We run assembly lines as a service: we build our own cells, wheel them into a customer's plant and look after them there. I need a four-station rotary cell that dispenses adhesive on connectors and bonds them to a housing. We'd build 12 a year, in our own shop, with technicians who must be able to repair one on site. Aim for about €50,000 a cell in parts and shop time.

The parts are fixed. The housing is 88 x 134 x 13 mm, up to 0.1 kg, and loaded by hand. A contact block, 20 x 8 x 6 mm, comes loose in bulk and sits 54 mm from one short edge. The connector, 16 x 20 x 2.5 mm, comes in packing sticks of 32 and goes in a corner of the housing, 1 mm from the long edge, so it must land within 1 mm. It wants 15 to 25 N of pressing. The adhesive is a light-curing cyanoacrylate that needs 1.4 J/cm² at 365 nm, and nothing may shift when the table moves on. I want a housing every 8 s or better, and no refilling more often than every 5 minutes.

On the floor it gets 1.5 x 1.5 m, with 1.7 m of height and 600 kg at most, and two people have to be able to roll it. The operator stands, so put the work between 850 and 1,100 mm up. At the loading place the gap beside the moving table mustn't exceed 4 mm (ISO 13857). We fit the hood and light curtain on site, but give me an emergency stop they can join. Plants give us 230 V single phase at 16 A and air at 5 to 6 bar. Our people tune the vision at the machine, so find a place for a keyboard that folds away.

---

## What the parts and the 8 seconds ask

Four places must share the work: hand loading, the contact block, and two more for the connector. Each bond needs adhesive, placing, holding and light within one stop of the table. Holding matters most, because a part that is still loose would slide when the table starts.

The forces are small. The housing weighs 0.1 kg and the connector wants about 20 N. Stiffness, repeatable stops and access decide the sizes more than strength does.

## Choices that shape the cell

| Choice | Taken | Alternative | Why it loses |
|---|---|---|---|
| Transport | 500 mm dial | Line of nests | Three 369 mm station bases and a 132 mm nest take 1,239 mm. That fits, but empty nests need a return run |
| Dial drive | Cam indexer, four stops | Air-driven table | It must catch 0.32 kg m² at 3.3 rad/s or more, at least 1.7 J on a stop every cycle |
| Connector stations | Two, each on every second housing | One | A stick would last 32 x 6.7 s = 3.6 min, under the 5 min wanted |
| Deck | 19 mm ground steel | Aluminium | Equal stiffness needs 19 x 3^(1/3) = 27 mm. It saves about 85 kg that the 600 kg limit doesn't require |
| Short axes | Air cylinders between stops | Servos throughout | Thirteen more servo axes would work against the €50,000 aim |

Only axes with several working places get servos: the two connector feeds and the traverse. Three vertical axes that stop at taught heights get steppers with brakes.

## Turning the dial

The dial weighs 8 kg, so ½ x 8 x 0.25² gives 0.25 kg m². Four loaded nests of about 0.6 kg bring it to 0.32. The motor's 1,400 rpm through 15:1 turns the cam once in 0.64 s, and 270° of that moves the dial in 0.48 s. With a modified-sine cam the peak is 5.5 x 1.57 / 0.48² = 37 rad/s², or 12 N m. The drive gives 28 N m.

The cam locks the dial at rest. Its 30 arcseconds are 0.03 mm at the connector's 225 mm radius. A ball plunger holds each housing against its side stop with 9 N, while the start of a step pulls with 0.1 x 37 x 0.17 = 0.6 N.

## Bonding the contact block

A box pedestal, screwed together from 12 mm plates, carries a 295 mm traverse with camera and dispensing valve. The valve has its own 125 mm slide on the 100 mm lift. Without it, the 30 mm needle would have to be 155 mm long, with about five times the flow resistance.

The lift carries about 3 kg, or 30 N, against 150 N. A separate gripper unit takes the block from a vibrating track and holds it on the bead while a UV spot sets the edge.

## Bonding the connector

Each side station has a tray that draws one connector from under its stick. A suction cup on a tower carries it across. The feed moves about 4 kg. At 12.5 m/s² that takes 50 N, and spinning up the rotor, coupling and screw takes the equivalent of about 170 N more. The 100 W servo on a 5 mm lead gives 340 N. An air clamp steadies the beam's far end while the cup works.

The tool head shuttles 50 mm between a valve tilted at 45° and a sprung punch. The slide always runs to its own stop, so only the spring presses: 2.1 N/mm x 9 mm = 19 N, whatever the air pressure. The spot head gives 2 W/cm² x 0.8 s = 1.6 J/cm² while the punch still holds.

A lamp at the right-hand station, which every housing passes last, adds light at one corner of the connector's fillet. It withdraws 150 mm to let the connector feed in. Its upright also hangs 85 mm below the deck's top, in a closed well. A cup ring sits on the outside of each station arm.

## A flat deck on an unmachined frame

The frame is 60 x 60 x 4 mm tube, welded upside down on a flat table so that its twelve pads lie in one plane. The ground deck then gives every unit its datum, and the frame never goes on a large milling machine. Dowels and diamond pins put stations, riser and pedestal back in place after repair.

## Materials and processes at 12 a year

No part earns a mould or die, so nearly everything is cut from stock.

| Pieces | Material | Process and what it asks |
|---|---|---|
| Posts, rails | S235 tube | Sawn, drilled, welded; vent holes |
| Pads, castor plates, tabs | S235 | Laser-cut; pads tapped after welding |
| Deck | S235 | Cut from 20 mm, ground, drilled, zinc-plated |
| Doors, recess, keyboard tray | DC01 sheet | Laser-cut, folded; open corners |
| Vent panels | DC01, 1.5 mm | Turret-punched, for the louvres |
| Dial, brackets, station and pedestal plates | 6061-T6 | Milled, anodised; rounded inside corners |
| Nests | 7075-T6 | Milled, hard-anodised against wear |
| Rim band | 5052-H32 | Laser-cut |
| Punches | O1 | Turned, hardened, ground |
| Punch springs | Spring steel | Coiled |
| Lamp well | PA12 | Printed; one closed box without a mould |
| Service covers, tower guards | PC; acrylic | Milled; laser-cut and hot-bent |

Indexer, gear motor, rails, cylinders, slides, servos, valves, feeder, sensors, lamps and castors are bought.

## Cables, air and stopping

A plate behind the doors carries the drives and controls. Leads rise through rubber entries in the deck. The traverse has an energy chain, and the shorter axes use free loops long enough for their strokes. The emergency stop opens two contactors in series and dumps the air. Brakes and pilot check valves hold the lifts.

## Building and servicing it

1. Weld the frame; fit castors and electrics.
2. Bolt on the deck, then indexer, dial, lamp unit and feeder.
3. Build the pedestal on the bench, set it on its pins and screw the finished traverse on top. Then lower the finished stations onto their pins.
4. Add the keyboard tray, cables, doors and panels.

Two clear covers at the deck's corners reach the wiring and valves. A station comes off as one unit.

## Check against the brief

The model doesn't yet have the changes named below: it still has the rim band's larger inner radius and the keyboard tray in its old place, and it lacks the second spot heads, the hood, the light curtain and the circuit that joins these last two to the emergency stop.

| Target | Result |
|---|---|
| 8 s a housing | 6.7 s as the sum of planned moves; to be tested. The head's 30 mm in 0.2 s leaves no time to accelerate, so some of the 1.3 s margin will go |
| Refill after 5 min or more | Met if both sticks are changed at one visit: 32 x 2 x 6.7 s = 7.1 min. The block hopper holds an estimated 25 min |
| Connector within 1 mm | To be tested. Tray play ±0.3, housing play ±0.2 and indexer 0.03 leave about 0.47 mm for stops and cup |
| 15 to 25 N | Met by calculation: 19 N |
| 1.4 J/cm² | Near side of each part: 1.6 by lamp rating, to be tested at the joint. The spot is 8 mm wide, so it covers only half of the connector's 16 mm edge. Far side: missed. The lamp at the right-hand station reaches only one corner of the connector, at the end of its near side, and the far side of both parts gets no light. Before release each bond needs a second spot head opposite the first, and both of the connector's must give its whole edge the 1.4 J/cm². Their room beside punch and gripper, clear of bead sensors and dispensing valves, has to be worked out |
| Nothing shifts | To be tested; only the lit part of the fillet is set when the hold ends |
| 1.5 x 1.5 x 1.7 m | Met with the doors shut: about 1,340 mm wide with castors swung out, 1,335 deep, 1,521 high |
| 600 kg, rolled by two | About 450 kg estimated, on four castors; rolling to be tested |
| Work at 850 to 1,100 mm | Met: housing top at 982 mm |
| Gap of 4 mm at most | To be tested: nominally 1.5 mm at the rim and 4 at a notch, which leaves no margin. Before release the band's inner radius must be cut 0.5 mm smaller. Centred on the dial, that gives 1 mm at the rim, to be checked against the dial's run-out, and 3.5 at a notch |
| 230 V, 16 A; 5 to 6 bar | Power met: about 2 kW, or 9 A. Speeds at 5 bar to be tested |
| Emergency stop, folding keyboard | Stop: the button's two break contacts and a two-channel safety relay are there, but how the hood and light curtain join them isn't shown. That circuit has to be worked out before release. Keyboard missed: open or folded up 60°, the tray leaves about 170 mm above the housing's level, so the operator loads from under it and folding only shortens that reach. Before release it must move aside toward the start button, as on the other side it would hang between the operator and the emergency stop. Where its posts and the start button then stand has to be worked out |
| €50,000 | Not costed: bought parts, material and shop hours must be priced before release. Air axes, the unmachined frame and tool-free processes serve it |

Weak spots I accept:

- Light can't reach under an opaque part, so that film sets by moisture in later cycles.
- Dispensing valve and gripper share the room over one nest, and only the controller keeps them apart.
- The pedestal's rib screws leave 1.5 mm of metal beside their counterbores.
- Louvre lips, sawn ends and the upright corners of milled plates need deburring by hand.
- The cell may not run until its hood and light curtain are fitted.

design.py (build123d, millimetres) builds the pieces and their assembly, and ends with product, the parts list, where each made piece names the folder of its shop programs. Part 1 of 7:

FILE: design.py
"""Four-station rotary cell that dispenses adhesive on connectors and bonds them to a housing."""

import math
from contextlib import contextmanager
from itertools import product as every
from typing import NamedTuple

from build123d import *


X, Y, Z = Vector(1, 0, 0), Vector(0, 1, 0), Vector(0, 0, 1)
CUT = Mode.SUBTRACT
STANDING = (Align.CENTER, Align.CENTER, Align.MIN)

# Metric fasteners: ISO 261 pitch, ISO 273 clearance, DIN 974 counterbore, ISO 4762 and ISO 7380 heads
PITCH = {3: 0.5, 4: 0.7, 5: 0.8, 6: 1, 8: 1.25, 10: 1.5}
TAP_DRILL = {3: 2.5, 4: 3.3, 5: 4.2, 6: 5, 8: 6.8, 10: 8.5}
CLEARANCE = {3: 3.4, 4: 4.5, 5: 5.5, 6: 6.6, 8: 9, 10: 11}
COUNTERBORE = {3: 6.5, 4: 8, 5: 10, 6: 11, 8: 15, 10: 18}
CAP_HEAD = {3: (5.5, 2.5), 4: (7, 3), 5: (8.5, 4), 6: (10, 5), 8: (13, 6), 10: (16, 8)}  # diameter, key
BUTTON_HEAD = {4: (7.6, 2.5), 5: (9.5, 3), 6: (10.5, 4)}
SCREW_KINDS = {"ISO4762": "Cap screw", "ISO7380": "Button screw", "ISO10642": "Countersunk screw", "ISO4026": "Set screw"}
SCREW_LENGTHS = (6, 8, 10, 12, 16, 20, 25, 30, 35, 40)
CLINCH_NUT = {5: (6.4, 8.7)}  # self-clinching nuts: hole, body
THIN_NUT = {8: (13, 4), 10: (16, 5)}  # ISO 4035: across flats, height
STOP_NUT = {4: (7, 3.2, 5), 5: (8, 4.7, 6.2)}  # ISO 10511: across flats, height of the hexagon and of the whole
SHOULDER_SCREW = {5: (4, 8, 9, 4, 2.5), 6: (5, 9.5, 10, 4.5, 3)}  # ISO 7379, by the shoulder: thread and its length, head and its height, key
PRESS, SLIP = -0.02, 0.02  # reamed dowel holes, on the pin's diameter
DOWELS = {6: (16, 9), 8: (20, 11)}  # length, and how deep it is pressed in
WIDE_WASHER = {4: (4.3, 12, 1), 6: (6.4, 18, 1.6)}  # ISO 7093
SLOT_W = {4: 5, 5: 5.5}  # of a setting slot, by its screw


class Span:
    """The room of a piece in the frame of its unit: from and to along x, y and z."""

    def __init__(self, x, y, z):
        self.x, self.y, self.z = x, y, z
        (self.x0, self.x1), (self.y0, self.y1), (self.z0, self.z1) = x, y, z
        self.xm, self.ym, self.zm = (sum(ends) / 2 for ends in (x, y, z))
        self.dx, self.dy, self.dz = (high - low for low, high in (x, y, z))


def about(middle, width):
    return (middle - width / 2, middle + width / 2)


def beyond(face, thickness):
    return tuple(sorted((face, face + thickness)))


def grid(*places):
    return list(every(*(p if isinstance(p, (tuple, list, range)) else [p] for p in places)))


def circle(diameter, angles, z):
    return [(diameter / 2 * math.cos(math.radians(a)), diameter / 2 * math.sin(math.radians(a)), z) for a in angles]


def seat(origin, z_dir=Z, x_dir=None):
    return Plane(origin=origin, z_dir=z_dir, x_dir=x_dir).location


def point(place, at):
    return (place * Location(at)).position


def heading(place, way):
    return point(place, way) - place.position


class Screws(NamedTuple):
    """A screwed joint. Its points lie in the face between the pieces, and way leads from there to the heads."""

    d: int
    length: int
    way: Vector
    points: list
    thick: float
    sink: float
    standard: str

    @property
    def bite(self):
        return self.length - self.thick + self.sink

    def at(self, *places):
        return self._replace(way=heading(places[0], self.way), points=[point(place, p) for place in places for p in self.points])


def screws(d, way, thick, points, sink=None, bite=None, standard="ISO4762"):
    """The longest stock screw that enters no further than bite; its head lies flush unless sink is given."""
    sink = d + 0.5 if sink is None else sink
    length = max(n for n in SCREW_LENGTHS if n <= thick - sink + (bite or 2.3 * d))
    return Screws(d, length, way, [Vector(p) for p in points], thick, sink, standard)


def buttons(d, way, thick, points, bite):
    return screws(d, way, thick, points, 0, bite, "ISO7380")


class Pins(NamedTuple):
    """A round dowel and, at a second point, a diamond pin. They stand in the face between the pieces, and way leads into the one that is put on."""

    d: int
    way: Vector
    points: list

    def at(self, *places):
        return self._replace(way=heading(places[0], self.way), points=[point(place, p) for place in places for p in self.points])


class Guide(NamedTuple):
    """A miniature profile rail along x on z = 0, with its carriage."""

    width: float
    rail_height: float
    pitch: float
    height: float
    block: tuple
    holes: tuple
    length: float = 0

    def rail_screws(self):
        count = int((self.length - 10) // self.pitch) + 1
        return screws(3, Z, self.rail_height, grid([(k - (count - 1) / 2) * self.pitch for k in range(count)], 0, 0), sink=4.5)

    def block_screws(self, thick, grip):
        return screws(3, Z, thick, grid(about(0, self.holes[0]), about(0, self.holes[1]), self.height), thick - grip, 3)


class Servo(NamedTuple):
    """An AC servo motor with its flange on z = 0 and its shaft along +z."""

    flange: float
    length: float
    pilot: float
    bolt_circle: float
    shaft: float
    shaft_length: float

    def screws(self):
        return screws(4, -Z, 6, circle(self.bolt_circle, (45, 135, 225, 315), 0), sink=0, bite=6)


# ---- Bought units, each about its own origin
GUIDE_12, GUIDE_15 = Guide(12, 8, 25, 13, (34.7, 27), (15, 20)), Guide(15, 10, 40, 16, (42, 32), (20, 25))
CROSS_GUIDE, SHUTTLE_GUIDE = GUIDE_12._replace(length=200, block=(45.4, 27), holes=(20, 20)), GUIDE_12._replace(length=100)
TRAY_GUIDE, OBLIQUE_GUIDE, TRAVERSE_GUIDE = (GUIDE_15._replace(length=n) for n in (110, 200, 360))
PICK_GUIDE, STEADY_GUIDE = CROSS_GUIDE._replace(length=135), GUIDE_15._replace(length=190, height=35, block=(36, 46))
SERVO_40, COUPLING = Servo(40, 80, 30, 46, 8, 22), (20, 26)  # the coupling's diameter and length
SCREW_D, SCREW_END_D = 12, 8  # both ball screws
SLIDE_W, SLIDE_BODY_H, SLIDE_H, SLIDE_BORE = 62, 24, 40, 16  # slide table: back on y = 0, top at z = 0, runs down
SLIDE_DEAD = 60  # its length less its stroke
SLIDE_ROWS = (-12, -46, -80)
SLIDE_FEET, SLIDE_TOP = grid(about(0, 50), 0, SLIDE_ROWS[::2]), grid(about(0, 40), SLIDE_H, (-25, -70))
SLIDE_END = screws(4, Z, 8, grid(about(0, 48), SLIDE_BODY_H / 2, 0), sink=0, bite=8)
TWIN_PISTONS, PUSH_ROD = grid(about(0, 22), SLIDE_BODY_H / 2), [(0, SLIDE_BODY_H / 2)]  # of the air slides, and of the electric one
MINI_W, MINI_BODY_H, MINI_H, MINI_BORE, MINI_DEAD = 44, 16, 25, 10, 40  # small slide table, lying like the large one
MINI_FEET, MINI_TOP = grid(about(0, 34), 0, (-15, -65)), grid(about(0, 30), MINI_H, (-15, -40))
MINI_PISTONS, MINI_ROD = grid(about(0, 14), MINI_BODY_H / 2), [(0, MINI_BODY_H / 2)]
ELBOW_STUD, ELBOW_MOUTH = (5, 4), Vector(18, 0, 9)  # push-in elbow: its M5 stud hangs under z = 0
COMPACT_SIDE, COMPACT_L, COMPACT_ROD_OUT, COMPACT_STROKE = 35.5, 87, 16, 50  # ISO 21287, bore 20: nose on z = 0
COMPACT_NOSE = screws(5, Z, 10, grid(about(0, 22), about(0, 22), 0), bite=8)
COMPACT_ROD_END = screws(6, Z, 12, [(0, 0, COMPACT_ROD_OUT)], sink=0, bite=10)
COMPACT_PORTS = [seat((8.5, COMPACT_SIDE / 2, z), Y, -X) for z in (-20, -76)]
SOLENOID = Span(about(0, 34), about(0, 26), (0, 24))
SOLENOID_COIL = Vector(SOLENOID.x0, 0, SOLENOID.zm)  # where its lead enters
SOLENOID_SCREWS = screws(3, Z, SOLENOID.dz, grid(about(0, 22), -7, 0), bite=5)
SOLENOID_PORTS = {turn: [seat((x, SOLENOID.y1, z), Y, X) * Rot(0, 0, angle) for x, z in ((8, 7), (-8, 17))]  # to the work, and from the supply
                  for turn, angle in (("ahead", 0), ("out", -90), ("back", 180))}
VALVE_SIDE, VALVE_H, VALVE_NOZZLE = 34, 50, 20  # dispensing valve: back on y = 0, middle at z = 0
VALVE_FEET, VALVE_WAIST = grid(about(0, 20), 0, 0), (-11, 9)
VALVE_OUTLET = (0, VALVE_SIDE / 2, -VALVE_H / 2 - VALVE_NOZZLE)
NEEDLE_D, NEEDLE_BORE, NEEDLE_L, NEEDLE_GAP = 1.65, 1.2, 30, 1  # 16 gauge, straight on the valve's axis
HUB_D, HUB_PITCH, HUB_L = 4, 0.5, 6  # the needle's thread
CUP_D, CUP_H, CUP_COLLAR, CUP_SQUEEZE = 10, 8, 2, 1.5  # bellows cup, 3 of stroke: its stud's collar ends on z = 0
PORT_D, PORT_L, PORT_BORE, BARB_L = 3, 3, 1.2, 8  # M3 studs of cup and barb
# The adhesive is a light-curing cyanoacrylate. While the part is still held, a spot head sets the fillet at its edge with
# 2 W/cm2 x 0.8 s = 1.6 J/cm2; the film under the part sets by moisture in the next cycles
SPOT_D, SPOT_L, SPOT_FOCUS, SPOT_TILT, SPOT_SECONDS = 12, 45, 20, 45, 0.8  # it shines down z on the origin
SPOT_CLAMP = Span((-21, 14), about(0, 32), about(54, 14))
SPOT_CLAMP_SCREWS = screws(4, X, SPOT_CLAMP.dx, grid(SPOT_CLAMP.x0, about(0, 20), SPOT_CLAMP.zm), bite=10)
SYRINGE_D, SYRINGE_L, SYRINGE_STEM = 25, 95, 60  # 30 cc: its collar rests on z = 0
SENSOR_D, SENSOR_PITCH, SENSOR_L = 8, 1, 40  # threaded barrel, its face on z = 0
FOCUS_STAGE = Span(about(0, 25), (0, 16), (-45, 0))  # its back on y = 0
FOCUS_STAGE_FEET = screws(4, -Y, 10, grid(0, 0, (-16, -34)), bite=7)
VISION = Span(about(0, 30), beyond(FOCUS_STAGE.y1, 30), (-41, -5))
VISION_SCREWS = screws(3, Y, VISION.dy, grid(about(0, 16), VISION.y0, -25), bite=4)
CROSS_STAGE = Span(about(0, 40), (0, 32), about(0, 40))  # two crossed dovetails, its back on y = 0
CROSS_STAGE_FEET = screws(4, -Y, 10, grid(0, 0, about(0, 24)), bite=7)
CROSS_STAGE_TOP = screws(4, Y, 10, grid(0, CROSS_STAGE.y1, about(0, 24)), bite=7)
BUMPER_L = 50  # stop screw with the switches' thread, its tip on z = 0
TERMINAL = Span(about(0, 136), about(0, 48), (0, 36))  # valve terminal
SLICES = dict(zip((1, 2, 3, "regulator", "inputs", 4, 5), range(-42, 43, 14)))
TERMINAL_END = TERMINAL.x1 - 6
TERMINAL_FEET = screws(4, Z, 6, grid((-TERMINAL_END, TERMINAL_END), 0, 0), sink=0, bite=6)
BUTTON_BOX, BOX_H = about(0, 56), {"Emergency stop": 100, "Start": 76}
BUTTON_SCREWS = screws(4, Z, 6, [(-20, -20, 0), (20, 20, 0)], sink=0, bite=10)  # down two shafts in the box's corners
ENTRY_D, ENTRY_WAYS = 36, circle(24, range(90, 450, 45), 0)  # rubber cable entry, with a ninth way in its middle

# ---- Cabinet, in the product's frame
WIDTH, DEPTH, TUBE, TUBE_WALL, TUBE_R, VENT_D = 1200, 1100, 60, 4, 6, 5.5
CASTOR_H, CASTOR_PLATE, CASTOR_PLATE_T, PAD_T = 130, 125, 10, 12
FRAME = Span(about(0, WIDTH), about(0, DEPTH), beyond(CASTOR_H + CASTOR_PLATE_T, 538))
BAY = Span(about(0, WIDTH - 2 * TUBE), about(0, DEPTH - 2 * TUBE), about(FRAME.zm, FRAME.dz - 2 * TUBE))  # between the tubes
POST_X, POST_Y, RAIL_Z = (WIDTH - TUBE) / 2, (DEPTH - TUBE) / 2, about(FRAME.zm, FRAME.dz - TUBE)
MID_POST_Y, INNER_X, INNER_Y = -135, 40, 16
INNER_RAIL_L, SPINE_L = INNER_X + TUBE / 2 - BAY.x0, BAY.y1 - INNER_Y - TUBE / 2
CORNER_PAD, CORNER_PAD_HOLE, MID_PAD = 150, 43, 125
MID_PADS = [(0, -POST_Y, 0), (POST_X, MID_POST_Y, 90), (-POST_X, MID_POST_Y, 90), (0, POST_Y, 0)]  # x, y, turn
INNER_PADS = [(INNER_X, 130, 90), (INNER_X, 290, 90), (-260, INNER_Y, 0), (0, INNER_Y, 0)]
CASTOR_SCREWS = screws(8, -Z, 7, grid(about(0, 100), about(0, 100), 0), sink=0, bite=10)
CASTOR_WHEEL_D, CASTOR_WHEEL_W, CASTOR_TRAIL, CASTOR_FOOT_Y = 100, 58, 80, 10
SHEET, BEND_R, CORNER_GAP, PANEL_GAP, PANEL_R, PANEL_SET_IN = 1.5, 1.5, 0.5, 2, 2, 4
TAB, TAB_T = 30, 5  # welded behind each corner of a panel
VENT_BAY, AIR_BAY = (BAY.y0, MID_POST_Y - TUBE / 2), (MID_POST_Y + TUBE / 2, BAY.y1)
VENT_BAY_W, AIR_BAY_W = VENT_BAY[1] - VENT_BAY[0], AIR_BAY[1] - AIR_BAY[0]
FAN, FAN_T, FAN_OPENING, FAN_UP, GUARD_T = 120, 25, 112, 112, 5
FAN_SCREWS = buttons(4, Z, SHEET + GUARD_T, grid(about(0, 105), about(0, 105), 0), 10)  # 120 mm fan pattern
LOUVRE_L, LOUVRE_W, LOUVRE_H, LOUVRE_PITCH, LOUVRE_TOP, LOUVRES = 94, 16, 6, 33, 26, 6
RECESS_W, RECESS_H, RECESS_DEEP, RECESS_AT = 455, 295, 105, (-20, -31)
RECESS_PORT_D, RECESS_PORT = 24, (195, 30)  # in its floor: along, and out from its back
RECESS_GLAND_D, RECESS_GLANDS = 20.5, [(195, -40), (-190, -110), (-190, -55)]  # air tube, mains inlet, dump valve
INLET_DEEP = 16
AIR_SET_AT, AIR_SET_PITCH, AIR_SET_OUT = (22, 45), 91, 52
AIR_SET_SCREWS = buttons(5, -Z, SHEET, grid(about(0, AIR_SET_PITCH), about(0, 40), 0), 9)
DOOR_W, DOOR_H, DOOR_DEEP, DOOR_GAP = 535, 412, 18, 3
HINGE_L, HINGE_LEAF, HINGE_T, HINGE_PITCH = 52, 30, 6, 214
HINGES = [Location(((DOOR_W + DOOR_GAP) / 2, y, 0)) for y in about(0, HINGE_PITCH)]  # on the door
HINGE_DOOR_SCREWS = buttons(4, Z, SHEET, grid(-18, about(0, 30), 0), 5)
HINGE_POST_SCREWS = screws(4, -Z, HINGE_T, grid(18, about(0, 30), 0), sink=4, bite=6)
LATCH_AT, LATCH_CUTOUT, LATCH_DEEP = Location((47 - BAY.x1 + DOOR_GAP + DOOR_W / 2, 0, 0)), (24, 60), 28
LATCH_SCREWS = buttons(4, Z, SHEET, grid(0, about(0, 76), 0), 5)
TONGUE = Span((-40, 10), about(0, 18), beyond(LATCH_DEEP, 3))
TONGUE_SCREW = buttons(4, Z, TONGUE.dz + WIDE_WASHER[4][2], [(0, 0, LATCH_DEEP)], 7)
MULLION = Span(about(0, 40), beyond(FRAME.y0 + LATCH_DEEP, -8), BAY.z)  # the latches close behind it
DOOR_SEAL = Span(about(0, 20), beyond(MULLION.y0, -3), about(FRAME.zm, 400))  # the latched doors squeeze it by a third
MAIN_SWITCH_AT, MAIN_SWITCH_D, MAIN_SWITCH_DEEP = (245, 110), 46, 50  # in the left side panel
MAIN_SWITCH_SCREWS = buttons(4, -Z, SHEET, grid(about(0, 48), about(0, 48), SHEET), 7)
FLOOR_T, FLOOR_LAP = 2, 20
FRONT_FLOOR = Span(about(0, BAY.dx - 4), (BAY.y0 - FLOOR_LAP, INNER_Y - TUBE / 2 + FLOOR_LAP), beyond(BAY.z0, FLOOR_T))
REAR_FLOOR = Span(FRONT_FLOOR.x, (INNER_Y + TUBE / 2 - FLOOR_LAP, BAY.y1 + FLOOR_LAP), FRONT_FLOOR.z)
INNER_POSTS_X = (BAY.x0 + TUBE / 2, INNER_X)
ELECTRIC_BAY = (BAY.x0 + TUBE, INNER_X - TUBE / 2)
ELECTRIC_BAY_W, ELECTRIC_T = ELECTRIC_BAY[1] - ELECTRIC_BAY[0], 2.5
DIN_L, DIN_ROWS, DIN_W, DIN_H = 470, (135, -25), 35, 7.5  # EN 60715 top-hat rail
MODULE_GAP = (6, 10)  # in each row
DIN_SCREWS = buttons(5, Z, 1, grid((-200, 0, 200), 0, 0), 5)
LUG_T, LOCK_WASHER = 1, (5.3, 10, 0.6)
EARTH_STUD = buttons(5, Z, LUG_T + LOCK_WASHER[2], [(0, 0, 0)], 7)
PLATE_EARTH, FRAME_EARTH, RECESS_EARTH = (215, 60), (ELECTRIC_BAY_W / 2 + TUBE + TAB / 2, 60), (-150, -115)
PLATE_NUTS = [*[(p.X, y) for y in DIN_ROWS for p in DIN_SCREWS.points], PLATE_EARTH]
MODULES = {  # width, height, depth
    "Main breaker": (36, 85, 70), "Contactor": (45, 80, 85), "Safety relay": (23, 100, 110), "Power supply": (40, 120, 110),
    "Controller": (160, 90, 75), "Terminal row": (100, 55, 45),
    "Inverter": (70, 140, 130), "Servo drive": (45, 150, 130), "Stepper drive": (30, 110, 80), "Lamp driver": (45, 110, 80), "Vision computer": (60, 150, 125),
}
MODULE_ROWS = [["Main breaker", "Contactor", "Safety relay", "Power supply", "Controller", "Terminal row"],
               ["Contactor", "Inverter", *["Servo drive"] * 3, "Stepper drive", "Lamp driver", "Vision computer"]]

# ---- Dial and its drive. The units above the deck are sized from the dial's axis and the deck's top
DECK_T, DECK_STOCK = 19, 20  # ground on both faces
DIAL_AT = Vector(-55, 105, FRAME.z1 + PAD_T + DECK_T)
TABLE = Location(DIAL_AT)
STATIONS = {"front": TABLE, "right": TABLE * Rot(0, 0, 90)}
RISER = Span(about(0, 200), (-180, 112), (0, 25))
INDEXER = Span(about(0, 160), (-148, 80), (RISER.z1, 205))
CAM_Y, CAM_Z, CAM_SHAFT_D, CAM_SHAFT_X, STOPS = -80, 115, 20, (-125, 175), 4
CAM_L, FOLLOWERS, FOLLOWER_D, FOLLOWER_R = 80, 8, 16, (34, 50)
CAM_BEARING, OUTPUT_BEARING = (25, 52, 16), (50, 80, 20)  # 30205 and 32010: bore, outside, width
CAM_BEARING_X, OUTPUT_BEARING_Z, SEAL_W = 55, about(CAM_Z, 116), 8
KEY = Span((115, 165), about(CAM_Y, 6), beyond(CAM_Z + 6.5, 6))  # DIN 6885
GEARBOX = Span((105, 180), about(CAM_Y, 96), (CAM_Z - 80, CAM_Z + 48))
MOTOR_D, MOTOR_Z, MOTOR_END = 116, CAM_Z - 40, 200
RISER_SCREWS = screws(10, Z, RISER.dz, grid(about(0, 160), (RISER.y0 + 60, RISER.y1 - 60), 0), bite=16)
INDEXER_FEET = screws(10, Z, 15, grid(about(0, 124), (INDEXER.y0 - 16, INDEXER.y1 + 16), RISER.z1), sink=0, bite=20)
RISER_PINS = Pins(8, Z, [(RISER.x0 + 12, RISER.y0 + 20, 0), (RISER.x1 - 12, RISER.y1 - 20, 0)])
INDEXER_PINS = Pins(8, Z, grid(0, (INDEXER.y1 + 16, INDEXER.y0 - 16), RISER.z1))
GEARBOX_SCREWS = screws(6, X, 12, grid(INDEXER.x1, about(CAM_Y, 114), (CAM_Z + 30, CAM_Z + 62)) + [(INDEXER.x1, CAM_Y - 57, CAM_Z - 57)], sink=0)
SWITCH_CAM_X, SWITCH_CAM_D, SWITCH_LOBE_R = (-120, -108), 40, 30
SWITCH_POST = Span((-126, -102), beyond(CAM_Y - SWITCH_LOBE_R - 8, -12), (0, 135))
SWITCH_POST_SCREWS = screws(4, -Z, DECK_T, grid(about(SWITCH_POST.xm, 12), SWITCH_POST.ym, 0), sink=0, bite=11)
HOME_BRACKET = Span((-125, -63), about(0, 30), beyond(INDEXER.z1, 10))
HOME_SENSOR_X = -112
DWELL_SWITCH, HOME_SWITCH = seat((SWITCH_POST.xm, CAM_Y - SWITCH_LOBE_R - 1, CAM_Z), Y), Pos(HOME_SENSOR_X, 0, 233)
HOME_SCREWS = screws(5, Z, HOME_BRACKET.dz, grid(-71, about(0, 14), INDEXER.z1))
DIAL_D, DIAL_Z, DIAL_BORE, NOTCH_W, NOTCH_DEEP = 500, (240, 255), 36, 28, 2.5
NOTCH_HOLES = [screws(4, X, 0, [(DIAL_D / 2 - NOTCH_DEEP, 0, sum(DIAL_Z) / 2)], sink=0).at(Rot(0, 0, angle)) for angle in range(45, 360, 360 // STOPS)]
DIAL_CIRCLE = 92
DIAL_SCREWS = screws(8, Z, 15, circle(DIAL_CIRCLE, range(0, 360, 60), DIAL_Z[0]), bite=14)
DIAL_PIN = circle(DIAL_CIRCLE, [210], DIAL_Z[0])
HOME_MARK = screws(6, -Z, 0, [(HOME_SENSOR_X, 0, DIAL_Z[0])], sink=0, bite=10)  # its head marks station one
NESTS = [Rot(0, 0, 360 / STOPS * k) for k in range(STOPS)]
NEST = Span(about(0, 132), (-240, -75), beyond(DIAL_Z[1], 8))
NEST_TONGUE = (about(0, 52), -247)  # it carries the outer stop bar
WORK = Span(about(0, 88), (-234, -100), beyond(NEST.z1 - 3, 13))
NEST_SCREWS = screws(5, Z, NEST.dz, grid(about(0, 112), (NEST.y0 + 12, NEST.y1 - 10), NEST.z0), sink=5, bite=9)
NEST_PINS = Pins(6, Z, grid(56, about(NEST.ym, 90), NEST.z0))
POCKET, POCKET_R, POCKET_LEAD = Span((WORK.x0 - 0.5, WORK.x1), about(WORK.ym, WORK.dy + 0.4), (WORK.z0, NEST.z1)), 5.5, 1.5
CLAMP_BAR = Span(beyond(POCKET.x0, -17), about(WORK.ym, 50), beyond(NEST.z1, 10))
PLUNGER, PLUNGER_L, PLUNGER_BALL = seat((CLAMP_BAR.x1, CLAMP_BAR.ym, CLAMP_BAR.z0 + 4), -X), 14, 3  # locked flush with the bar
BALL_OUT = WORK.x0 - CLAMP_BAR.x1  # 0.9 when free: the housing pushes it 0.4 in, for 9 N
CLAMP_BAR_SCREWS = screws(4, Z, CLAMP_BAR.dz, grid(CLAMP_BAR.xm, about(CLAMP_BAR.ym, 34), NEST.z1), bite=7)
FENCE_W, FENCE_H, FENCE_L = 12, 8, {"Stop bar": 40, "Guide block": 22}  # they face the housing with y = 0
FENCE_SCREWS = {name: screws(3, Z, FENCE_H, grid(about(0, length - 11), 6.5, 0), bite=6) for name, length in FENCE_L.items()}
FENCES = [(name, Location((x, y, NEST.z1), (0, 0, turn))) for name, x, y, turn in [
    ("Stop bar", POCKET.x1, WORK.ym, -90), ("Stop bar", 0, POCKET.y0, 180),
    *grid("Guide block", POCKET.x1, about(WORK.ym, 76), -90), *grid("Guide block", about(0, 44), POCKET.y1, 0)]]
CONNECTOR, CONTACT_BLOCK, PAYLOAD_KG = (16, 20, 2.5), (20, 8, 6), 0.1
BOND_X, BOND_Y, BLOCK_X, BLOCK_R = 35, -222, 5, 180  # where they go on the housing
RUN_OUT = 5  # of a servo axis, from its last working place to its stop
BAND_R, BAND_ANGLES, BAND_Z = (DIAL_D / 2 + 1.5, 328), (62, 148), (252, 258)  # its gap is 4 at a notch, too narrow for a fingertip (ISO 13857)
BAND_POST_D, BAND_POSTS = 25, circle(sum(BAND_R), (68, 105, 142), 0)
BAND_POST_FOOT = screws(8, -Z, DECK_T, [(0, 0, 0)], sink=0)
BAND_POST_TOP = screws(4, Z, BAND_Z[1] - BAND_Z[0], [(0, 0, BAND_Z[0])], sink=0, bite=10)

# ---- Tool head: the back of its plate on y = 0, its lower edge on z = 2
HEAD_PLATE = Span(about(0, 80), (0, 12), (2, 273))
HEAD_SLIDE = Location((0, HEAD_PLATE.y1, 255))
HEAD_SLIDE_SCREWS = screws(5, -Y, HEAD_PLATE.dy, SLIDE_FEET, bite=10).at(HEAD_SLIDE)
HEAD_SETTING = 10  # of the slide, in its slots
KNOB_BLOCK, KNOB_BLOCK_LIP = Span(about(0, 36), (0, 36), beyond(HEAD_PLATE.z1, 17)), 8
KNOB_BLOCK_SCREWS = screws(4, Z, KNOB_BLOCK.dz, grid(about(0, 22), HEAD_PLATE.ym, HEAD_PLATE.z1))
# The knob's neck rests on the block, and the slide hangs from its thread by the lug: 1.25 a turn, up or down
JACK_LUG, JACK_BOSS_W = Span(about(0, 58), (1, SLIDE_BODY_H - 1), (0, 21)), 20  # about the slide's origin
KNOB_D, KNOB_H, KNOB_STEM_D, KNOB_STEM_L, KNOB_THREAD_L = 36, 12, 8, 39, 24
KNOB_NECK_D, KNOB_NECK_L = 16, 10
KNOB_Y = HEAD_PLATE.y1 + JACK_LUG.ym

# ---- Side station, as it stands at the front
BASE = Span((-84, 285), (-556, -235), (0, 15))
BASE_STRIP_Y, BASE_WING_X = -486, 125
UPRIGHT = Span((-68, -53), (BASE.y0, -437), (BASE.z1, 417))
UPRIGHTS = [Location(), Location((BASE.x1 - UPRIGHT.x1, 0, 0))]
UPRIGHT_WAIST_Y, UPRIGHT_STEP_Z, SHOULDER, UPRIGHT_EYE, UPRIGHT_EYE_D = -470, 133, (29, 37), (-521, 320), 34
UPRIGHT_EDGE_HOLES = screws(5, -Y, 0, grid(UPRIGHT.xm, UPRIGHT.y0, (51, 97, 143)), sink=0, bite=6)
CLIP_HOLE_D, UPRIGHT_CLIP_HOLE, LEG_CLIP_HOLE = 4, (UPRIGHT_EYE[0], 100), (247, 90)  # M4, for cable clips
UPRIGHT_FEET = screws(6, -Z, BASE.dz, grid(UPRIGHT.xm, (BASE.y0 + 10, BASE_STRIP_Y - 10), BASE.z1), bite=17)
UPRIGHT_PIN = Pins(6, Z, [(UPRIGHT.xm, (BASE.y0 + BASE_STRIP_Y) / 2, BASE.z1)])
BEAM = Span((UPRIGHT.x0, BASE.x1), beyond(UPRIGHT.y1, 12), (290, UPRIGHT.z1))
BEAM_SCREWS = screws(6, Y, BEAM.dy, grid(UPRIGHT.xm, BEAM.y0, (310, 390)))
BEAM_HOLES = [(10, 394), (1, 379), (50, 359), (68, 318), (122, 367), (135, 356), (118, 337), (136, 330)]  # M5
SENSOR_ARM = Span((250, 260), (BEAM.y1, -342), (305, 365))
SENSOR_ARM_SCREWS = screws(4, -Y, BEAM.dy, grid(SENSOR_ARM.xm, BEAM.y1, about(SENSOR_ARM.zm, 40)))
SENSOR_PLATE = Span((178, SENSOR_ARM.x0), beyond(SENSOR_ARM.y1, -10), (SENSOR_ARM.z0, 347))
SENSOR_PLATE_SCREWS = screws(4, X, SENSOR_ARM.dx, grid(SENSOR_ARM.x0, SENSOR_PLATE.ym, about(SENSOR_PLATE.zm, 24)))
TRAY_SENSOR = Location((192, SENSOR_PLATE.y1, SENSOR_PLATE.z1))
ARM = Span(beyond(UPRIGHT.x0, -12), (BASE.y0, -122), (215, UPRIGHT.z1))
ARM_TIP_Z, ARM_SLOPE_Y = 348, (-452, -230)
ARM_TIP_HOLES = ((-197, -132), (362, 383, 404))
ARM_HOLES = grid(*ARM_TIP_HOLES) + grid((-238, -270, -302), 381)  # M5
ARM_SCREWS = screws(6, -X, ARM.dx, grid(ARM.x1, (-535, -507, -481), 250))
ARM_PINS = Pins(6, -X, [(ARM.x1, -455, 350), (ARM.x1, -521, 228)])
SHUTTLE_Y, SHUTTLE_Z, ARM_WINDOW = -395, 350, (66, 56)
RAIL_PLATE = Span((ARM.x1, 85), (-351, -339), (301, 405))
RAIL_PLATE_SCREWS = screws(5, -X, ARM.dx, grid(ARM.x1, RAIL_PLATE.ym, (312, 388)))
GUSSET = Span((ARM.x1, 64), (BEAM.y1, RAIL_PLATE.y1), (RAIL_PLATE.z1, ARM.z1))
GUSSET_EYES, GUSSET_EYE_D = [(-36, -388), (9, -364)], 34
GUSSET_ARM_SCREWS = screws(4, -X, ARM.dx, grid(ARM.x1, (-415, -360), GUSSET.zm))
GUSSET_BEAM_SCREWS = screws(4, -Y, BEAM.dy, grid(-20, BEAM.y1, GUSSET.zm))
GUSSET_TOP_SCREWS = screws(4, Z, GUSSET.dz, grid((-40, 50), RAIL_PLATE.ym, GUSSET.z0))
CYLINDER_FLANGE = Span(beyond(ARM.x1, 10), about(SHUTTLE_Y, 50), about(SHUTTLE_Z, 100))
FLANGE_SCREWS = screws(5, -X, ARM.dx, grid(ARM.x1, SHUTTLE_Y, about(SHUTTLE_Z, 80)), bite=10)
SHUTTLE_CYLINDER = seat((ARM.x1, SHUTTLE_Y, SHUTTLE_Z), X, -Y)
SHUTTLE_RAILS = [seat((COMPACT_STROKE / 2, RAIL_PLATE.y1, z), Y, X) for z in about(SHUTTLE_Z, 70)]
SHUTTLE_BLOCKS = [rail * Pos(-COMPACT_STROKE / 2, 0, 0) for rail in SHUTTLE_RAILS]
SIDE_HEAD = Location((0, RAIL_PLATE.y1 + SHUTTLE_GUIDE.height, 297))
SHUTTLE_BLOCK_SCREWS = SHUTTLE_GUIDE.block_screws(HEAD_PLATE.dy, 7).at(*SHUTTLE_BLOCKS)
LUG = Span(beyond(HEAD_PLATE.x0, -12), (SHUTTLE_Y - 12, SIDE_HEAD.position.Y + HEAD_PLATE.dy), about(SHUTTLE_Z, 26))
LUG_SCREWS = screws(4, -X, LUG.dx, grid(LUG.x1, LUG.y1 - HEAD_PLATE.dy / 2, about(SHUTTLE_Z, 13)))
CUP_RING = Span((-144, ARM.x0), about(-500, 60), (382, 392))
CUP_RING_BORE, CUP_RING_CORNER, CUP_RING_ROOT, CUP_RING_CIRCLE = 42, 17, 38, 51
CUP_RING_SCREWS = screws(4, X, UPRIGHT.dx + ARM.dx, grid(ARM.x0, about(CUP_RING.ym, 26), CUP_RING.zm))
HEAD_STROKE = 30
TOOL_PLATE = Span((-31, 65), beyond(SIDE_HEAD.position.Y + HEAD_PLATE.dy + SLIDE_H, 10), (388, 540))
TOOL_PLATE_SCREWS = screws(5, Y, 10, SLIDE_TOP, bite=8).at(HEAD_SLIDE)
SYRINGE_HOLDER = Span((43, 122), beyond(TOOL_PLATE.y0, -52), (402, 434))
SIDE_SYRINGE, HOLDER_T = Vector(102, -292, 430), 12
SYRINGE_HOLDER_SCREWS = screws(4, Y, TOOL_PLATE.dy, grid(54, TOOL_PLATE.y0, about(SYRINGE_HOLDER.zm, 16)))
PUNCH_BUSH, PRESS_SHELF = (10, 12, 15, 18, 1), 15  # bore, outside, length, flange and its thickness
PUNCH_AT = Location((BOND_X - COMPACT_STROKE, BOND_Y, 364))  # the top of its stem
PUNCH_D, PUNCH_NOSE_D, PUNCH_NOSE_L, PUNCH_STEM_D = 16, 12, 9, PUNCH_BUSH[0] - 0.04
PUNCH_TRAVEL, PUNCH_OVERTRAVEL = 5, 2  # the head runs to its own stop, and only the spring presses: 2.1 N/mm x 9 = 19 N
PUNCH_L = PUNCH_AT.position.Z - HEAD_STROKE - WORK.z1 - CONNECTOR[2] + PUNCH_OVERTRAVEL
SPRING_D, SPRING_WIRE, SPRING_COILS, SPRING_FREE, SPRING_FITTED = 16, 1.4, 6, 35, 28
PUNCH_SHOULDER, SPRING_SEAT = (-PRESS_SHELF - PUNCH_BUSH[4] - under for under in (PUNCH_TRAVEL, SPRING_FITTED))
PUNCH_SCREW = screws(6, Z, WIDE_WASHER[6][2], [(0, 0, 0)], sink=0, bite=9)
TOOL_CHEEK = Span((PUNCH_AT.position.X - SPOT_CLAMP.x0, BOND_X - VALVE_SIDE / 2), (BOND_Y - 70, BOND_Y + 16), (326, 426))
TOOL_CHEEK_SCREWS = screws(5, -Y, TOOL_PLATE.dy, grid(TOOL_CHEEK.xm, TOOL_PLATE.y1, (398, 418)))
PRESS_HOLDER = Span((PUNCH_AT.position.X - 14, TOOL_CHEEK.x0), about(BOND_Y, 32), beyond(PUNCH_AT.position.Z, -PRESS_SHELF))
PRESS_HOLDER_SCREWS = screws(4, X, TOOL_CHEEK.dx, grid(TOOL_CHEEK.x0, about(BOND_Y, 19), PRESS_HOLDER.zm))
VALVE_TILT = 45
SIDE_NEEDLE = Location((BOND_X, BOND_Y, WORK.z1 + NEEDLE_GAP + HEAD_STROKE + 0.5), (VALVE_TILT, 0, 0))  # its tip
SIDE_VALVE = SIDE_NEEDLE * Rot(0, 0, -90) * Pos(Z * NEEDLE_L - VALVE_OUTLET)
SIDE_VALVE_SCREWS = screws(4, -Y, TOOL_CHEEK.dx, VALVE_FEET).at(SIDE_VALVE)
SIDE_SPOT = Location((PUNCH_AT.position.X, BOND_Y - CONNECTOR[1] / 2, WORK.z1 + HEAD_STROKE), (SPOT_TILT, 0, 180))
STAGE_PLATE = Span(beyond(ARM.x1, 10), (-205, -124), (350, ARM.z1))
STAGE_PLATE_SCREWS = screws(5, X, STAGE_PLATE.dx, grid(ARM.x1, ARM_TIP_HOLES[0], ARM_TIP_HOLES[1][:2]))
BEAD_STAGE = Location((STAGE_PLATE.x1, STAGE_PLATE.ym, 395), (0, 0, -90))
SENSOR_HANGER = Span(beyond(STAGE_PLATE.x1 + CROSS_STAGE.dy, 10), (STAGE_PLATE.ym + CROSS_STAGE.x0, STAGE_PLATE.y1), (324, 415))
BEAD_SENSOR = Location((SENSOR_HANGER.x1, ARM.y1, 355), (-50, 0, -90))  # it looks under the head, at the bond
STAGE = Span(about(165, 60), beyond(-560, 230), beyond(BASE.z1, 45))  # ball-screw stage of the feed
FEED_STROKE, FEED_LEAD, FEED_Z = 100, 5, BASE.z1 + 23
STAGE_BLOCK = Span(about(STAGE.xm, 40), beyond(STAGE.y0 + 14, 56), (BASE.z1 + 10, 62))
STAGE_BEARING_Y = beyond(STAGE_BLOCK.y1 + FEED_STROKE, 18)
STAGE_FEET = screws(5, -Z, BASE.dz, grid(about(STAGE.xm, 30), (STAGE.y0 + 35, STAGE.y0 + 155), BASE.z1), bite=7)
FEED_MOTOR = seat((STAGE.xm, STAGE.y1, FEED_Z), -Y, X)
CROSS_BEAM = Span((-62, 222), (-482, -470), (STAGE_BLOCK.z1, 118))
CROSS_CLIP_HOLES = grid(about(0, 80), about(CROSS_BEAM.zm, 24))
FEED_BRACKET = Span((130, CROSS_BEAM.x1), (-550, CROSS_BEAM.y0), CROSS_BEAM.z)
BRACKET_WALL, BRACKET_BAYS = 10, [(138, 186), (194, 214)]
BRACKET_SLOPE = [(FEED_BRACKET.y0, FEED_BRACKET.z0 + 12), (FEED_BRACKET.y1 - 18, FEED_BRACKET.z1)]
FEED_BRACKET_FEET = screws(5, Z, BRACKET_WALL, grid(about(STAGE.xm, 24), (-535, -507), STAGE_BLOCK.z1), bite=8)
CROSS_BEAM_SCREWS = screws(5, -Y, BRACKET_WALL, grid((150, 204), CROSS_BEAM.y0, (82, 106)), sink=0, bite=10)
CROSS_RANGE, CROSS_X = (-60, 90), 43
CROSS_RAIL = Location((CROSS_X + sum(CROSS_RANGE) / 2, CROSS_BEAM.ym, CROSS_BEAM.z1))
CROSS_BLOCK = Location((CROSS_X, CROSS_BEAM.ym, CROSS_BEAM.z1))
RODLESS = Span(about(CROSS_RAIL.position.X, 240), beyond(CROSS_BEAM.y1, 30), beyond(CROSS_BEAM.z1, -30))
RODLESS_SLIDER = Span(about(CROSS_X, 50), (-461, -443), beyond(CROSS_BEAM.z1, CROSS_GUIDE.height))
RODLESS_FEET = screws(5, Y, RODLESS.dy, grid(about(RODLESS.xm, 220), CROSS_BEAM.y1, RODLESS.zm), sink=20, bite=10)
TOWER_FOOT, TOWER_WING = Span((9, 77), (-492, -372), beyond(RODLESS_SLIDER.z1, 10)), 18
CROSS_BLOCK_SCREWS = CROSS_GUIDE.block_screws(TOWER_FOOT.dz, 5).at(CROSS_BLOCK)
SLIDER_SCREWS = screws(4, Z, TOWER_FOOT.dz, grid(about(CROSS_X, 30), RODLESS_SLIDER.ym, TOWER_FOOT.z0), bite=7)
TOWER_POST = Span(beyond(TOWER_FOOT.x0, 12), (RODLESS.y1, TOWER_FOOT.y1), (TOWER_FOOT.z1, 280))
TOWER_POST_SCREWS = screws(4, -Z, TOWER_FOOT.dz, grid(TOWER_POST.xm, about(TOWER_POST.ym, 40), TOWER_FOOT.z1))
PICK_STROKE = 50
PICK_SLIDE = Location((TOWER_POST.x1, TOWER_POST.ym, 278), (0, 0, -90))
PICK_SLIDE_SCREWS = screws(5, -Y, TOWER_POST.dx, SLIDE_FEET, bite=10).at(PICK_SLIDE)
FINGER_PLATE = Span(beyond(TOWER_POST.x1 + SLIDE_H, 10), about(TOWER_POST.ym, 56), (198, 289))
FINGER_PLATE_SCREWS = screws(5, Y, FINGER_PLATE.dx, SLIDE_TOP, bite=8).at(PICK_SLIDE)
PICK_ARM = Span(about(FINGER_PLATE.xm, 12), (-418, -378), beyond(FINGER_PLATE.z1, 8))  # its root, which goes down inside the guard
PICK_AT = (BOND_X - CROSS_RANGE[0], BOND_Y + RUN_OUT - FEED_STROKE)
PICK_FINGER = Span((PICK_ARM.x0, PICK_AT[0] + 6), beyond(PICK_AT[1] + 6, -16), PICK_ARM.z)
CUP_PORT, BARB_PORT = seat((*PICK_AT, PICK_ARM.z0)), seat((PICK_AT[0], PICK_FINGER.y0, PICK_ARM.z0 + 4.5), Y)
VACUUM_WAY = [(CUP_PORT, 6), (BARB_PORT, PICK_AT[1] - PICK_FINGER.y0 + 2)]  # two drillings that meet over the cup
CUP_LIP_Z = PICK_ARM.z0 - CUP_H
PICK_ARM_SCREWS = screws(4, Z, PICK_ARM.dz, grid(PICK_ARM.xm, about(PICK_ARM.ym, 22), PICK_ARM.z0))
TOWER_GUARD = Span((TOWER_POST.x0, 77), (TOWER_POST.y0 - 3, -386), (143, TOWER_POST.z1))
GUARD_SHEET = 3
TOWER_GUARD_SCREWS = buttons(4, -Y, GUARD_SHEET, grid(TOWER_POST.xm, TOWER_POST.y0, (170, 238)), 7)
VACUUM_VALVE, VALVE_WING = Location((104, -424, TOWER_FOOT.z1), (0, 0, -90)), Span((80, 120), (-449, -403), TOWER_FOOT.z)
# The cross beam's end rides on a second rail, and an air clamp in the carriage holds it still while the cup picks or places
STEADY_RAIL, STEADY_BLOCK = (Location((255, y, BASE.z1), (0, 0, 90)) for y in (-361, -404))
STEADY_PORT = seat((0, 12, STEADY_GUIDE.height), Z, X)
STEADY_ARM = Span((CROSS_BEAM.x1, STEADY_BLOCK.position.X - STEADY_GUIDE.block[1] / 2), (CROSS_BEAM.y0 - 2, STEADY_BLOCK.position.Y + STEADY_GUIDE.block[0] / 2), (28, 102))
STEADY_SCREWS = screws(4, Y, STEADY_ARM.dx, grid(about(0, 22), STEADY_GUIDE.block[1] / 2, 24), bite=7)
STEADY_ARM_SCREWS = screws(4, X, STEADY_ARM.dx, grid(CROSS_BEAM.x1, CROSS_BEAM.ym, (72, 94)))
HOSE_DUCT, DUCT_WALL = Span((199, 221), (-345, -258), beyond(BASE.z1, 12)), 2
HOSE_DUCT_SCREWS = buttons(4, Z, DUCT_WALL, grid(HOSE_DUCT.xm, about(HOSE_DUCT.ym, 66), BASE.z1), 8)
SHELF = Span((170, 268), (BASE.y0, -192), (176, 188))
SHELF_LEG = Span((175, SHELF.x1), beyond(BASE.y0, 12), (BASE.z1, SHELF.z0))
SHELF_LEGS, LEG_SHIN_X, LEG_KNEE_Z = [Location(), Location((0, 306, 0))], 226, 132
LEG_FEET = screws(5, -Z, BASE.dz, grid((236, 258), SHELF_LEG.ym + 0.5, BASE.z1))
LEG_TOPS = screws(5, Z, SHELF.dz, grid((184, 258), SHELF_LEG.ym + 0.5, SHELF.z0))
TRAY_X, TRAY_Z = 215, 216
PUSHER_BRACKET = Span(about(TRAY_X, 56), (-503, -493), (SHELF.z1, TRAY_Z + 20))
PUSHER_BRACKET_SCREWS = screws(4, -Z, SHELF.dz, grid(about(TRAY_X, 44), PUSHER_BRACKET.ym, SHELF.z1))
TRAY_CYLINDER = seat((TRAY_X, PUSHER_BRACKET.y0, TRAY_Z), Y, -Z)
PART_TRAY = Span((171, 245), beyond(PUSHER_BRACKET.y0 + COMPACT_ROD_OUT, 278), (SHELF.z1 + TRAY_GUIDE.height, 235))
TRAY_BLOCK = Location((TRAY_X, PART_TRAY.ym, SHELF.z1), (0, 0, 90))
TRAY_RAIL = TRAY_BLOCK * Pos(COMPACT_STROKE / 2, 0, 0)
TRAY_BASE, TRAY_SHOULDER_Y = Span(PART_TRAY.x, PART_TRAY.y, beyond(PART_TRAY.z0, 6)), -395
TRAY_BLOCK_SCREWS = TRAY_GUIDE.block_screws(TRAY_BASE.dz, 5).at(TRAY_BLOCK)
ROD_BLOCK = Span(about(TRAY_X, 32), beyond(PART_TRAY.y0, COMPACT_ROD_END.thick), (TRAY_BASE.z1, 238))
ROD_BLOCK_SCREWS = screws(4, -Z, TRAY_BASE.dz, grid(about(TRAY_X, 20), ROD_BLOCK.ym, TRAY_BASE.z1), sink=0, bite=10)
POCKET_BAR = Span((PART_TRAY.x0, ROD_BLOCK.x0), (TRAY_SHOULDER_Y, PART_TRAY.y1), (TRAY_BASE.z1, PART_TRAY.z1))
POCKET_BAR_SCREWS = screws(4, Z, POCKET_BAR.dz, grid(POCKET_BAR.xm, (-382, -345, -222), TRAY_BASE.z1), sink=5.5, bite=6)
TRAY_RIB = Span(beyond(PART_TRAY.x1, -12), POCKET_BAR.y, beyond(TRAY_BASE.z1, 15))
TRAY_RIB_SCREWS = screws(4, Z, TRAY_RIB.dz, grid(TRAY_RIB.xm, range(-380, -220, 52), TRAY_BASE.z1), bite=6)
STOP_FRAME, STOP_FRAME_POST = Span((176, 186), (-468, -403), (SHELF.z1, 240)), 14
STOP_TIE = Span((STOP_FRAME.x1, 2 * TRAY_X - STOP_FRAME.x1), about(STOP_FRAME.y1 - STOP_FRAME_POST / 2, 10), beyond(STOP_FRAME.z1, -18))
STOP_FRAMES = [Location(), Location((STOP_TIE.dx + STOP_FRAME.dx, 0, 0))]
STOP_FRAME_FEET = screws(4, -Z, SHELF.dz, grid(STOP_FRAME.xm, about(STOP_FRAME.ym, 50), SHELF.z1))
STOP_TIE_SCREWS = [screws(3, way, STOP_FRAME.dx, grid(x, STOP_TIE.ym, about(STOP_TIE.zm, 9)), sink=0) for x, way in zip(STOP_TIE.x, (-X, X))]
TRAY_BUMPER = seat((TRAY_X, ROD_BLOCK.y1 + COMPACT_STROKE, STOP_TIE.zm), -Y, X)
# At each stroke the tray's pocket takes the lowest connector from under a stick of 32, which is changed without tools
TRAY_POCKET = Vector(PICK_AT[0] + CROSS_RANGE[1], PICK_AT[1] + RUN_OUT, PART_TRAY.z1 - CONNECTOR[2] + 0.2)
MAGAZINE = Span((168, SHELF.x1), (-290, -245), beyond(PART_TRAY.z1 + 0.6, 30))
STICK = Span(about(TRAY_POCKET.X, 19), about(TRAY_POCKET.Y + COMPACT_STROKE, 23), beyond(MAGAZINE.z0 + 8, 72))
MAGAZINE_POST = Span((PART_TRAY.x1 + 3, SHELF.x1), beyond(MAGAZINE.y0, 38), (SHELF.z1, MAGAZINE.z0))
MAGAZINE_POST_FEET = screws(5, -Z, SHELF.dz, grid(MAGAZINE_POST.xm, about(MAGAZINE_POST.ym, 22), SHELF.z1))
MAGAZINE_SCREWS = screws(5, Z, MAGAZINE.dz, grid(MAGAZINE_POST.xm, about(MAGAZINE_POST.ym, 22), MAGAZINE.z0))
STATION_VALVES, DECK_VALVES = seat((162, BEAM.y1, 340), Y, X), seat((130, -390, -DECK_T), -Z, X)
BASE_TOP_SCREWS = screws(8, Z, BASE.dz, grid(86, (-540, -503), 0), bite=14)
BASE_END_SCREWS = screws(6, Z, BASE.dz, grid(BASE.x0 + 8, (BASE.y0 + 10, BASE_STRIP_Y - 10), 0))
BASE_LOW_SCREWS = screws(8, -Z, DECK_T, [(215, -470, 0), (235, -272, 0)], sink=0, bite=16)
BASE_PINS = Pins(8, Z, [(112, -520, 0), (215, -320, 0)])
STATION_CABLE_HOLE = (222, -212)
EJECTOR = Span(about(205, 36), about(-528, 36), (-97, -DECK_T))
EJECTOR_SCREWS = screws(4, -Z, 6, grid(about(EJECTOR.xm, 48), EJECTOR.ym, -DECK_T), sink=0, bite=10)

# ---- Pedestal and handler
PEDESTAL_BASE = Span((-461, -190), (-416, 70), (0, 12))
PEDESTAL_TOP = Span((-405, PEDESTAL_BASE.x1), PEDESTAL_BASE.y, (438, 450))
OUTER_WALL = Span(beyond(PEDESTAL_TOP.x0, 12), PEDESTAL_BASE.y, (PEDESTAL_BASE.z1, PEDESTAL_TOP.z0))

PICK_BAY = Span((-266, PEDESTAL_TOP.x1), (-166, 56), PEDESTAL_TOP.z)  # the pick head and the valve go down through it
INNER_WALL = Span(beyond(PEDESTAL_TOP.x1, -12), (PEDESTAL_BASE.y0, PICK_BAY.y0), OUTER_WALL.z)
INNER_WALL_LEG_Y, LINTEL_Z, PORTAL_W = -303, 305, 206
END_WALL, END_WALL_LEG_X = Span((OUTER_WALL.x1, PEDESTAL_TOP.x1), beyond(PEDESTAL_BASE.y1, -12), OUTER_WALL.z), -275
END_WALL_FEET = screws(5, -Z, PEDESTAL_BASE.dz, grid((-375, -293), END_WALL.ym - 0.5, END_WALL.z0))
END_WALL_TOPS = screws(5, Z, PEDESTAL_TOP.dz, grid((-382, -245), END_WALL.ym - 0.5, END_WALL.z1))
PEDESTAL_WINDOW = Span((-386, -230), about(PEDESTAL_BASE.ym, 256), PEDESTAL_BASE.z)
RIB = Span((PEDESTAL_BASE.x0, OUTER_WALL.x0), beyond(PEDESTAL_BASE.y0, 12), (PEDESTAL_BASE.z1, 345))
RIB_SCREW_EDGE = 6.5  # from both ends of the wall, so the rear rib stands a little in
RIB_SCREW_Y = about(PEDESTAL_BASE.ym, PEDESTAL_BASE.dy - 2 * RIB_SCREW_EDGE)
RIBS, RIB_TIP, RIB_HEEL, RIB_EYE, RIB_EYE_D = [Location((0, y - RIB_SCREW_Y[0], 0)) for y in RIB_SCREW_Y], 24, 68, (-438, 61), 16
RIB_SCREWS = screws(5, X, OUTER_WALL.dx, grid(RIB.x1, RIB_SCREW_Y[0], range(52, 302, 83)))
RIB_FOOT = screws(5, -Z, PEDESTAL_BASE.dz, grid(RIB.x0 + 14, RIB_SCREW_Y[0], RIB.z0))
OUTER_WALL_FEET = screws(5, -Z, PEDESTAL_BASE.dz, grid(OUTER_WALL.xm, (-390, -300, -46, 44), OUTER_WALL.z0))
INNER_WALL_FEET = screws(5, -Z, PEDESTAL_BASE.dz, grid(INNER_WALL.xm - 0.5, (-400, -320), INNER_WALL.z0))
OUTER_WALL_TOPS = screws(5, Z, PEDESTAL_TOP.dz, grid(OUTER_WALL.xm + 0.5, (-395, -173, 49), PEDESTAL_TOP.z0))
INNER_WALL_TOPS = screws(5, Z, PEDESTAL_TOP.dz, grid(INNER_WALL.xm - 0.5, (-395, -290, -185), PEDESTAL_TOP.z0))
PEDESTAL_SCREWS = screws(10, Z, PEDESTAL_BASE.dz, grid(-435, about(PEDESTAL_BASE.ym, 400), 0), sink=0, bite=18)
PEDESTAL_LOW_SCREWS = screws(10, -Z, DECK_T, grid(-225, (-345, 30), 0), sink=0, bite=12)
PEDESTAL_PINS = Pins(8, Z, grid(-435, about(PEDESTAL_BASE.ym, 320), 0))
WEB = Span((-312, -300), (-300, 170), (PEDESTAL_TOP.z1, 602))
WEB_CORNER = 34
WEB_HOSE_HOLE = (-152, 501)
WEB_FEET = screws(6, -Z, PEDESTAL_TOP.dz, grid(WEB.xm, range(-270, 60, 80), WEB.z0))
WEB_STAY = Span((-384, WEB.x0), (-222, -210), (WEB.z0, 565))
WEB_STAYS = [Location(), Location((0, 255, 0))]
WEB_STAY_FEET = screws(5, -Z, PEDESTAL_TOP.dz, grid((-372, -338), WEB_STAY.ym, WEB.z0))
WEB_STAY_SCREWS = screws(5, X, WEB.dx, grid(WEB.x0, WEB_STAY.ym, (480, 548)))
CHAIN_TROUGH = Span(beyond(WEB.x0, -60), (-180, 240), beyond(WEB.z1, -30))
TROUGH_WALL, ACCESS_D = 4, 9
TROUGH_SCREWS = buttons(4, -X, TROUGH_WALL, grid(WEB.x0, (-160, -5, 150), WEB.z1 - 12), 9)
HOSE_GUIDE = Span((-346, -334), (-300, -236), (WEB.z0, 580))
HOSE_GUIDE_EYE, HOSE_GUIDE_EYE_D = (HOSE_GUIDE.ym, 545), 20
HOSE_GUIDE_FEET = screws(5, -Z, PEDESTAL_TOP.dz, grid(HOSE_GUIDE.xm, about(HOSE_GUIDE.ym, 48), WEB.z0))
TRAVERSE_RANGE, TRAVERSE_LEAD, TRAVERSE_X, TRAVERSE_Z = (-210, 85), 10, -258, 555
BED = Span(beyond(WEB.x1, 10), (WEB.y0 + 56, WEB.y1), about(TRAVERSE_Z, 92))
RAIL_SEAT_X, RAIL_GAUGE = BED.x1 - 2, 76  # each rail is pushed against a shoulder of the bed
BED_SCREWS = screws(5, -X, WEB.dx, grid(WEB.x1, (-150, -30, 90), about(TRAVERSE_Z, 44)), bite=10)
SADDLE = Span(beyond(RAIL_SEAT_X + TRAVERSE_GUIDE.height, 38), about(22, 60), about(TRAVERSE_Z, 112))
TRAVERSE_RAILS = [seat((RAIL_SEAT_X, SADDLE.ym + sum(TRAVERSE_RANGE) / 2, z), X, Y) for z in about(TRAVERSE_Z, RAIL_GAUGE)]
TRAVERSE_BLOCKS = [rail * Pos(-sum(TRAVERSE_RANGE) / 2, 0, 0) for rail in TRAVERSE_RAILS]
TRAVERSE_BLOCK_SCREWS = TRAVERSE_GUIDE.block_screws(SADDLE.dx, 27).at(*TRAVERSE_BLOCKS)
CHAIN_LINK, CHAIN_WALL, CHAIN_FLOOR, CHAIN_L = Span(about(0, 48), about(0, 30), (0, 15)), 5, 2, 260  # energy chain, 38 inside, bent to a radius of 28
CHAIN_LINK_SCREWS = buttons(4, Z, CHAIN_FLOOR, grid(about(0, 24), 0, 0), 6)
CHAIN_DRIVER = Span((CHAIN_TROUGH.x0 + 5, SADDLE.x1 - 2), (SADDLE.ym - 12, 140), beyond(SADDLE.z1, 20))
CHAIN_DRIVER_SCREWS = screws(5, Z, CHAIN_DRIVER.dz, grid(about(TRAVERSE_X, 20), SADDLE.ym, SADDLE.z1))
MOVING_LINK = Vector(CHAIN_DRIVER.x0 - CHAIN_LINK.x0, CHAIN_DRIVER.y1 - CHAIN_LINK.y1, CHAIN_DRIVER.z1)
FIXED_LINK = Vector(MOVING_LINK.X, MOVING_LINK.Y + sum(TRAVERSE_RANGE) / 2, CHAIN_TROUGH.z0 + TROUGH_WALL)
NUT_D, NUT_L, NUT_FLANGE_D, NUT_FLANGE_T, NUT_FLATS = 24, 30, 40, 10, 30
NUT_AT = seat((TRAVERSE_X, SADDLE.y1, TRAVERSE_Z), Y, Z)
NUT_SCREWS = screws(4, Z, NUT_FLANGE_T, circle(32, (45, 135, 225, 315), 0), sink=0, bite=10)
ANGULAR_BEARING, END_BEARING, LOCK_NUT = (10, 26, 8), (8, 22, 7), (10, 15, 8)  # 7000, 608, M10 x 1
FIXED_BLOCK = Span((BED.x1, TRAVERSE_X + 19), beyond(SADDLE.y0 + TRAVERSE_RANGE[0], -20), about(TRAVERSE_Z, 56))
END_BLOCK = Span(FIXED_BLOCK.x, beyond(SADDLE.y1 + NUT_FLANGE_T + 4 + TRAVERSE_RANGE[1], 15), FIXED_BLOCK.z)
FIXED_BLOCK_SCREWS = screws(5, -X, WEB.dx + BED.dx, grid(BED.x1, FIXED_BLOCK.ym - 2, about(TRAVERSE_Z, 40)))
END_BLOCK_SCREWS = screws(5, -X, WEB.dx + BED.dx, grid(BED.x1, END_BLOCK.ym, about(TRAVERSE_Z, 40)))
BEARING_PROUD = 0.2  # so that the cap clamps the outer rings
BEARING_CAP = Span(about(TRAVERSE_X, 36), beyond(FIXED_BLOCK.y0 - BEARING_PROUD, -5), about(TRAVERSE_Z, 52))
BEARING_CAP_SCREWS = screws(4, -Y, BEARING_CAP.dy + BEARING_PROUD, grid(TRAVERSE_X, FIXED_BLOCK.y0, about(TRAVERSE_Z, 38)), sink=0, bite=7)
SHOULDER_D = 21  # bears on the outer rings only
THREAD_Y = (BEARING_CAP.y1 + 2 * ANGULAR_BEARING[2], END_BLOCK.y0 + 1)  # of the traverse screw
MOTOR_MOUNT = Span((WEB.x1, TRAVERSE_X + 23), beyond(-286, 12), about(TRAVERSE_Z, 46))
MOTOR_MOUNT_SCREWS = screws(4, -X, WEB.dx, grid(WEB.x1, MOTOR_MOUNT.ym, about(TRAVERSE_Z, 30)))
TRAVERSE_MOTOR = seat((TRAVERSE_X, MOTOR_MOUNT.y0, TRAVERSE_Z), Y, Z)
JOURNAL_L = 26
LIMIT_SWITCHES = grid(SADDLE.x0 - 1, (SADDLE.y0 + TRAVERSE_RANGE[0] + 22, SADDLE.y1 + TRAVERSE_RANGE[1] - 12), TRAVERSE_Z)  # they slow it to a creep
HANDLER_HEAD = Location((SADDLE.x1, SADDLE.ym, 500), (0, 0, -90))
SADDLE_SCREWS = screws(5, X, HEAD_PLATE.dy, grid(SADDLE.x1, about(SADDLE.ym, 44), about(TRAVERSE_Z, 46)))
LIFT_STROKE = 100
HANDLER_PLATE = Span(beyond(SADDLE.x1 + HEAD_PLATE.dy + SLIDE_H, 10), (-66, 95), (583, 742))
HANDLER_STEP = (-9, 675)
LOOM_EYE, LOOM_EYE_D = (72, 705), 22
TRACK_X, BLOCK_PICK_Y = -105, -85
CAMERA_AT, LENS_D, LENS_RIM = (TRACK_X, -76), 26, 20  # it checks the block that waits in the track, and the housing's seat in the nest
CAMERA_SLIDE = Span(beyond(HANDLER_PLATE.x1, 10), beyond(HANDLER_PLATE.y0, 40), (610, 672))
CAMERA_SLIDE_SCREWS = screws(5, X, CAMERA_SLIDE.dx, grid(CAMERA_SLIDE.x0, about(CAMERA_SLIDE.ym, 22), 654), sink=0, bite=10)
SLOT_SETTING = 14  # of the camera and the syringe
CAMERA_BRACKET = Span((CAMERA_SLIDE.x1, TRACK_X + LENS_RIM), CAMERA_SLIDE.y, beyond(618, HOLDER_T))
CAMERA_BRACKET_SCREWS = screws(4, -X, CAMERA_SLIDE.dx, grid(CAMERA_SLIDE.x1, about(CAMERA_SLIDE.ym - 2, 22), CAMERA_BRACKET.zm))
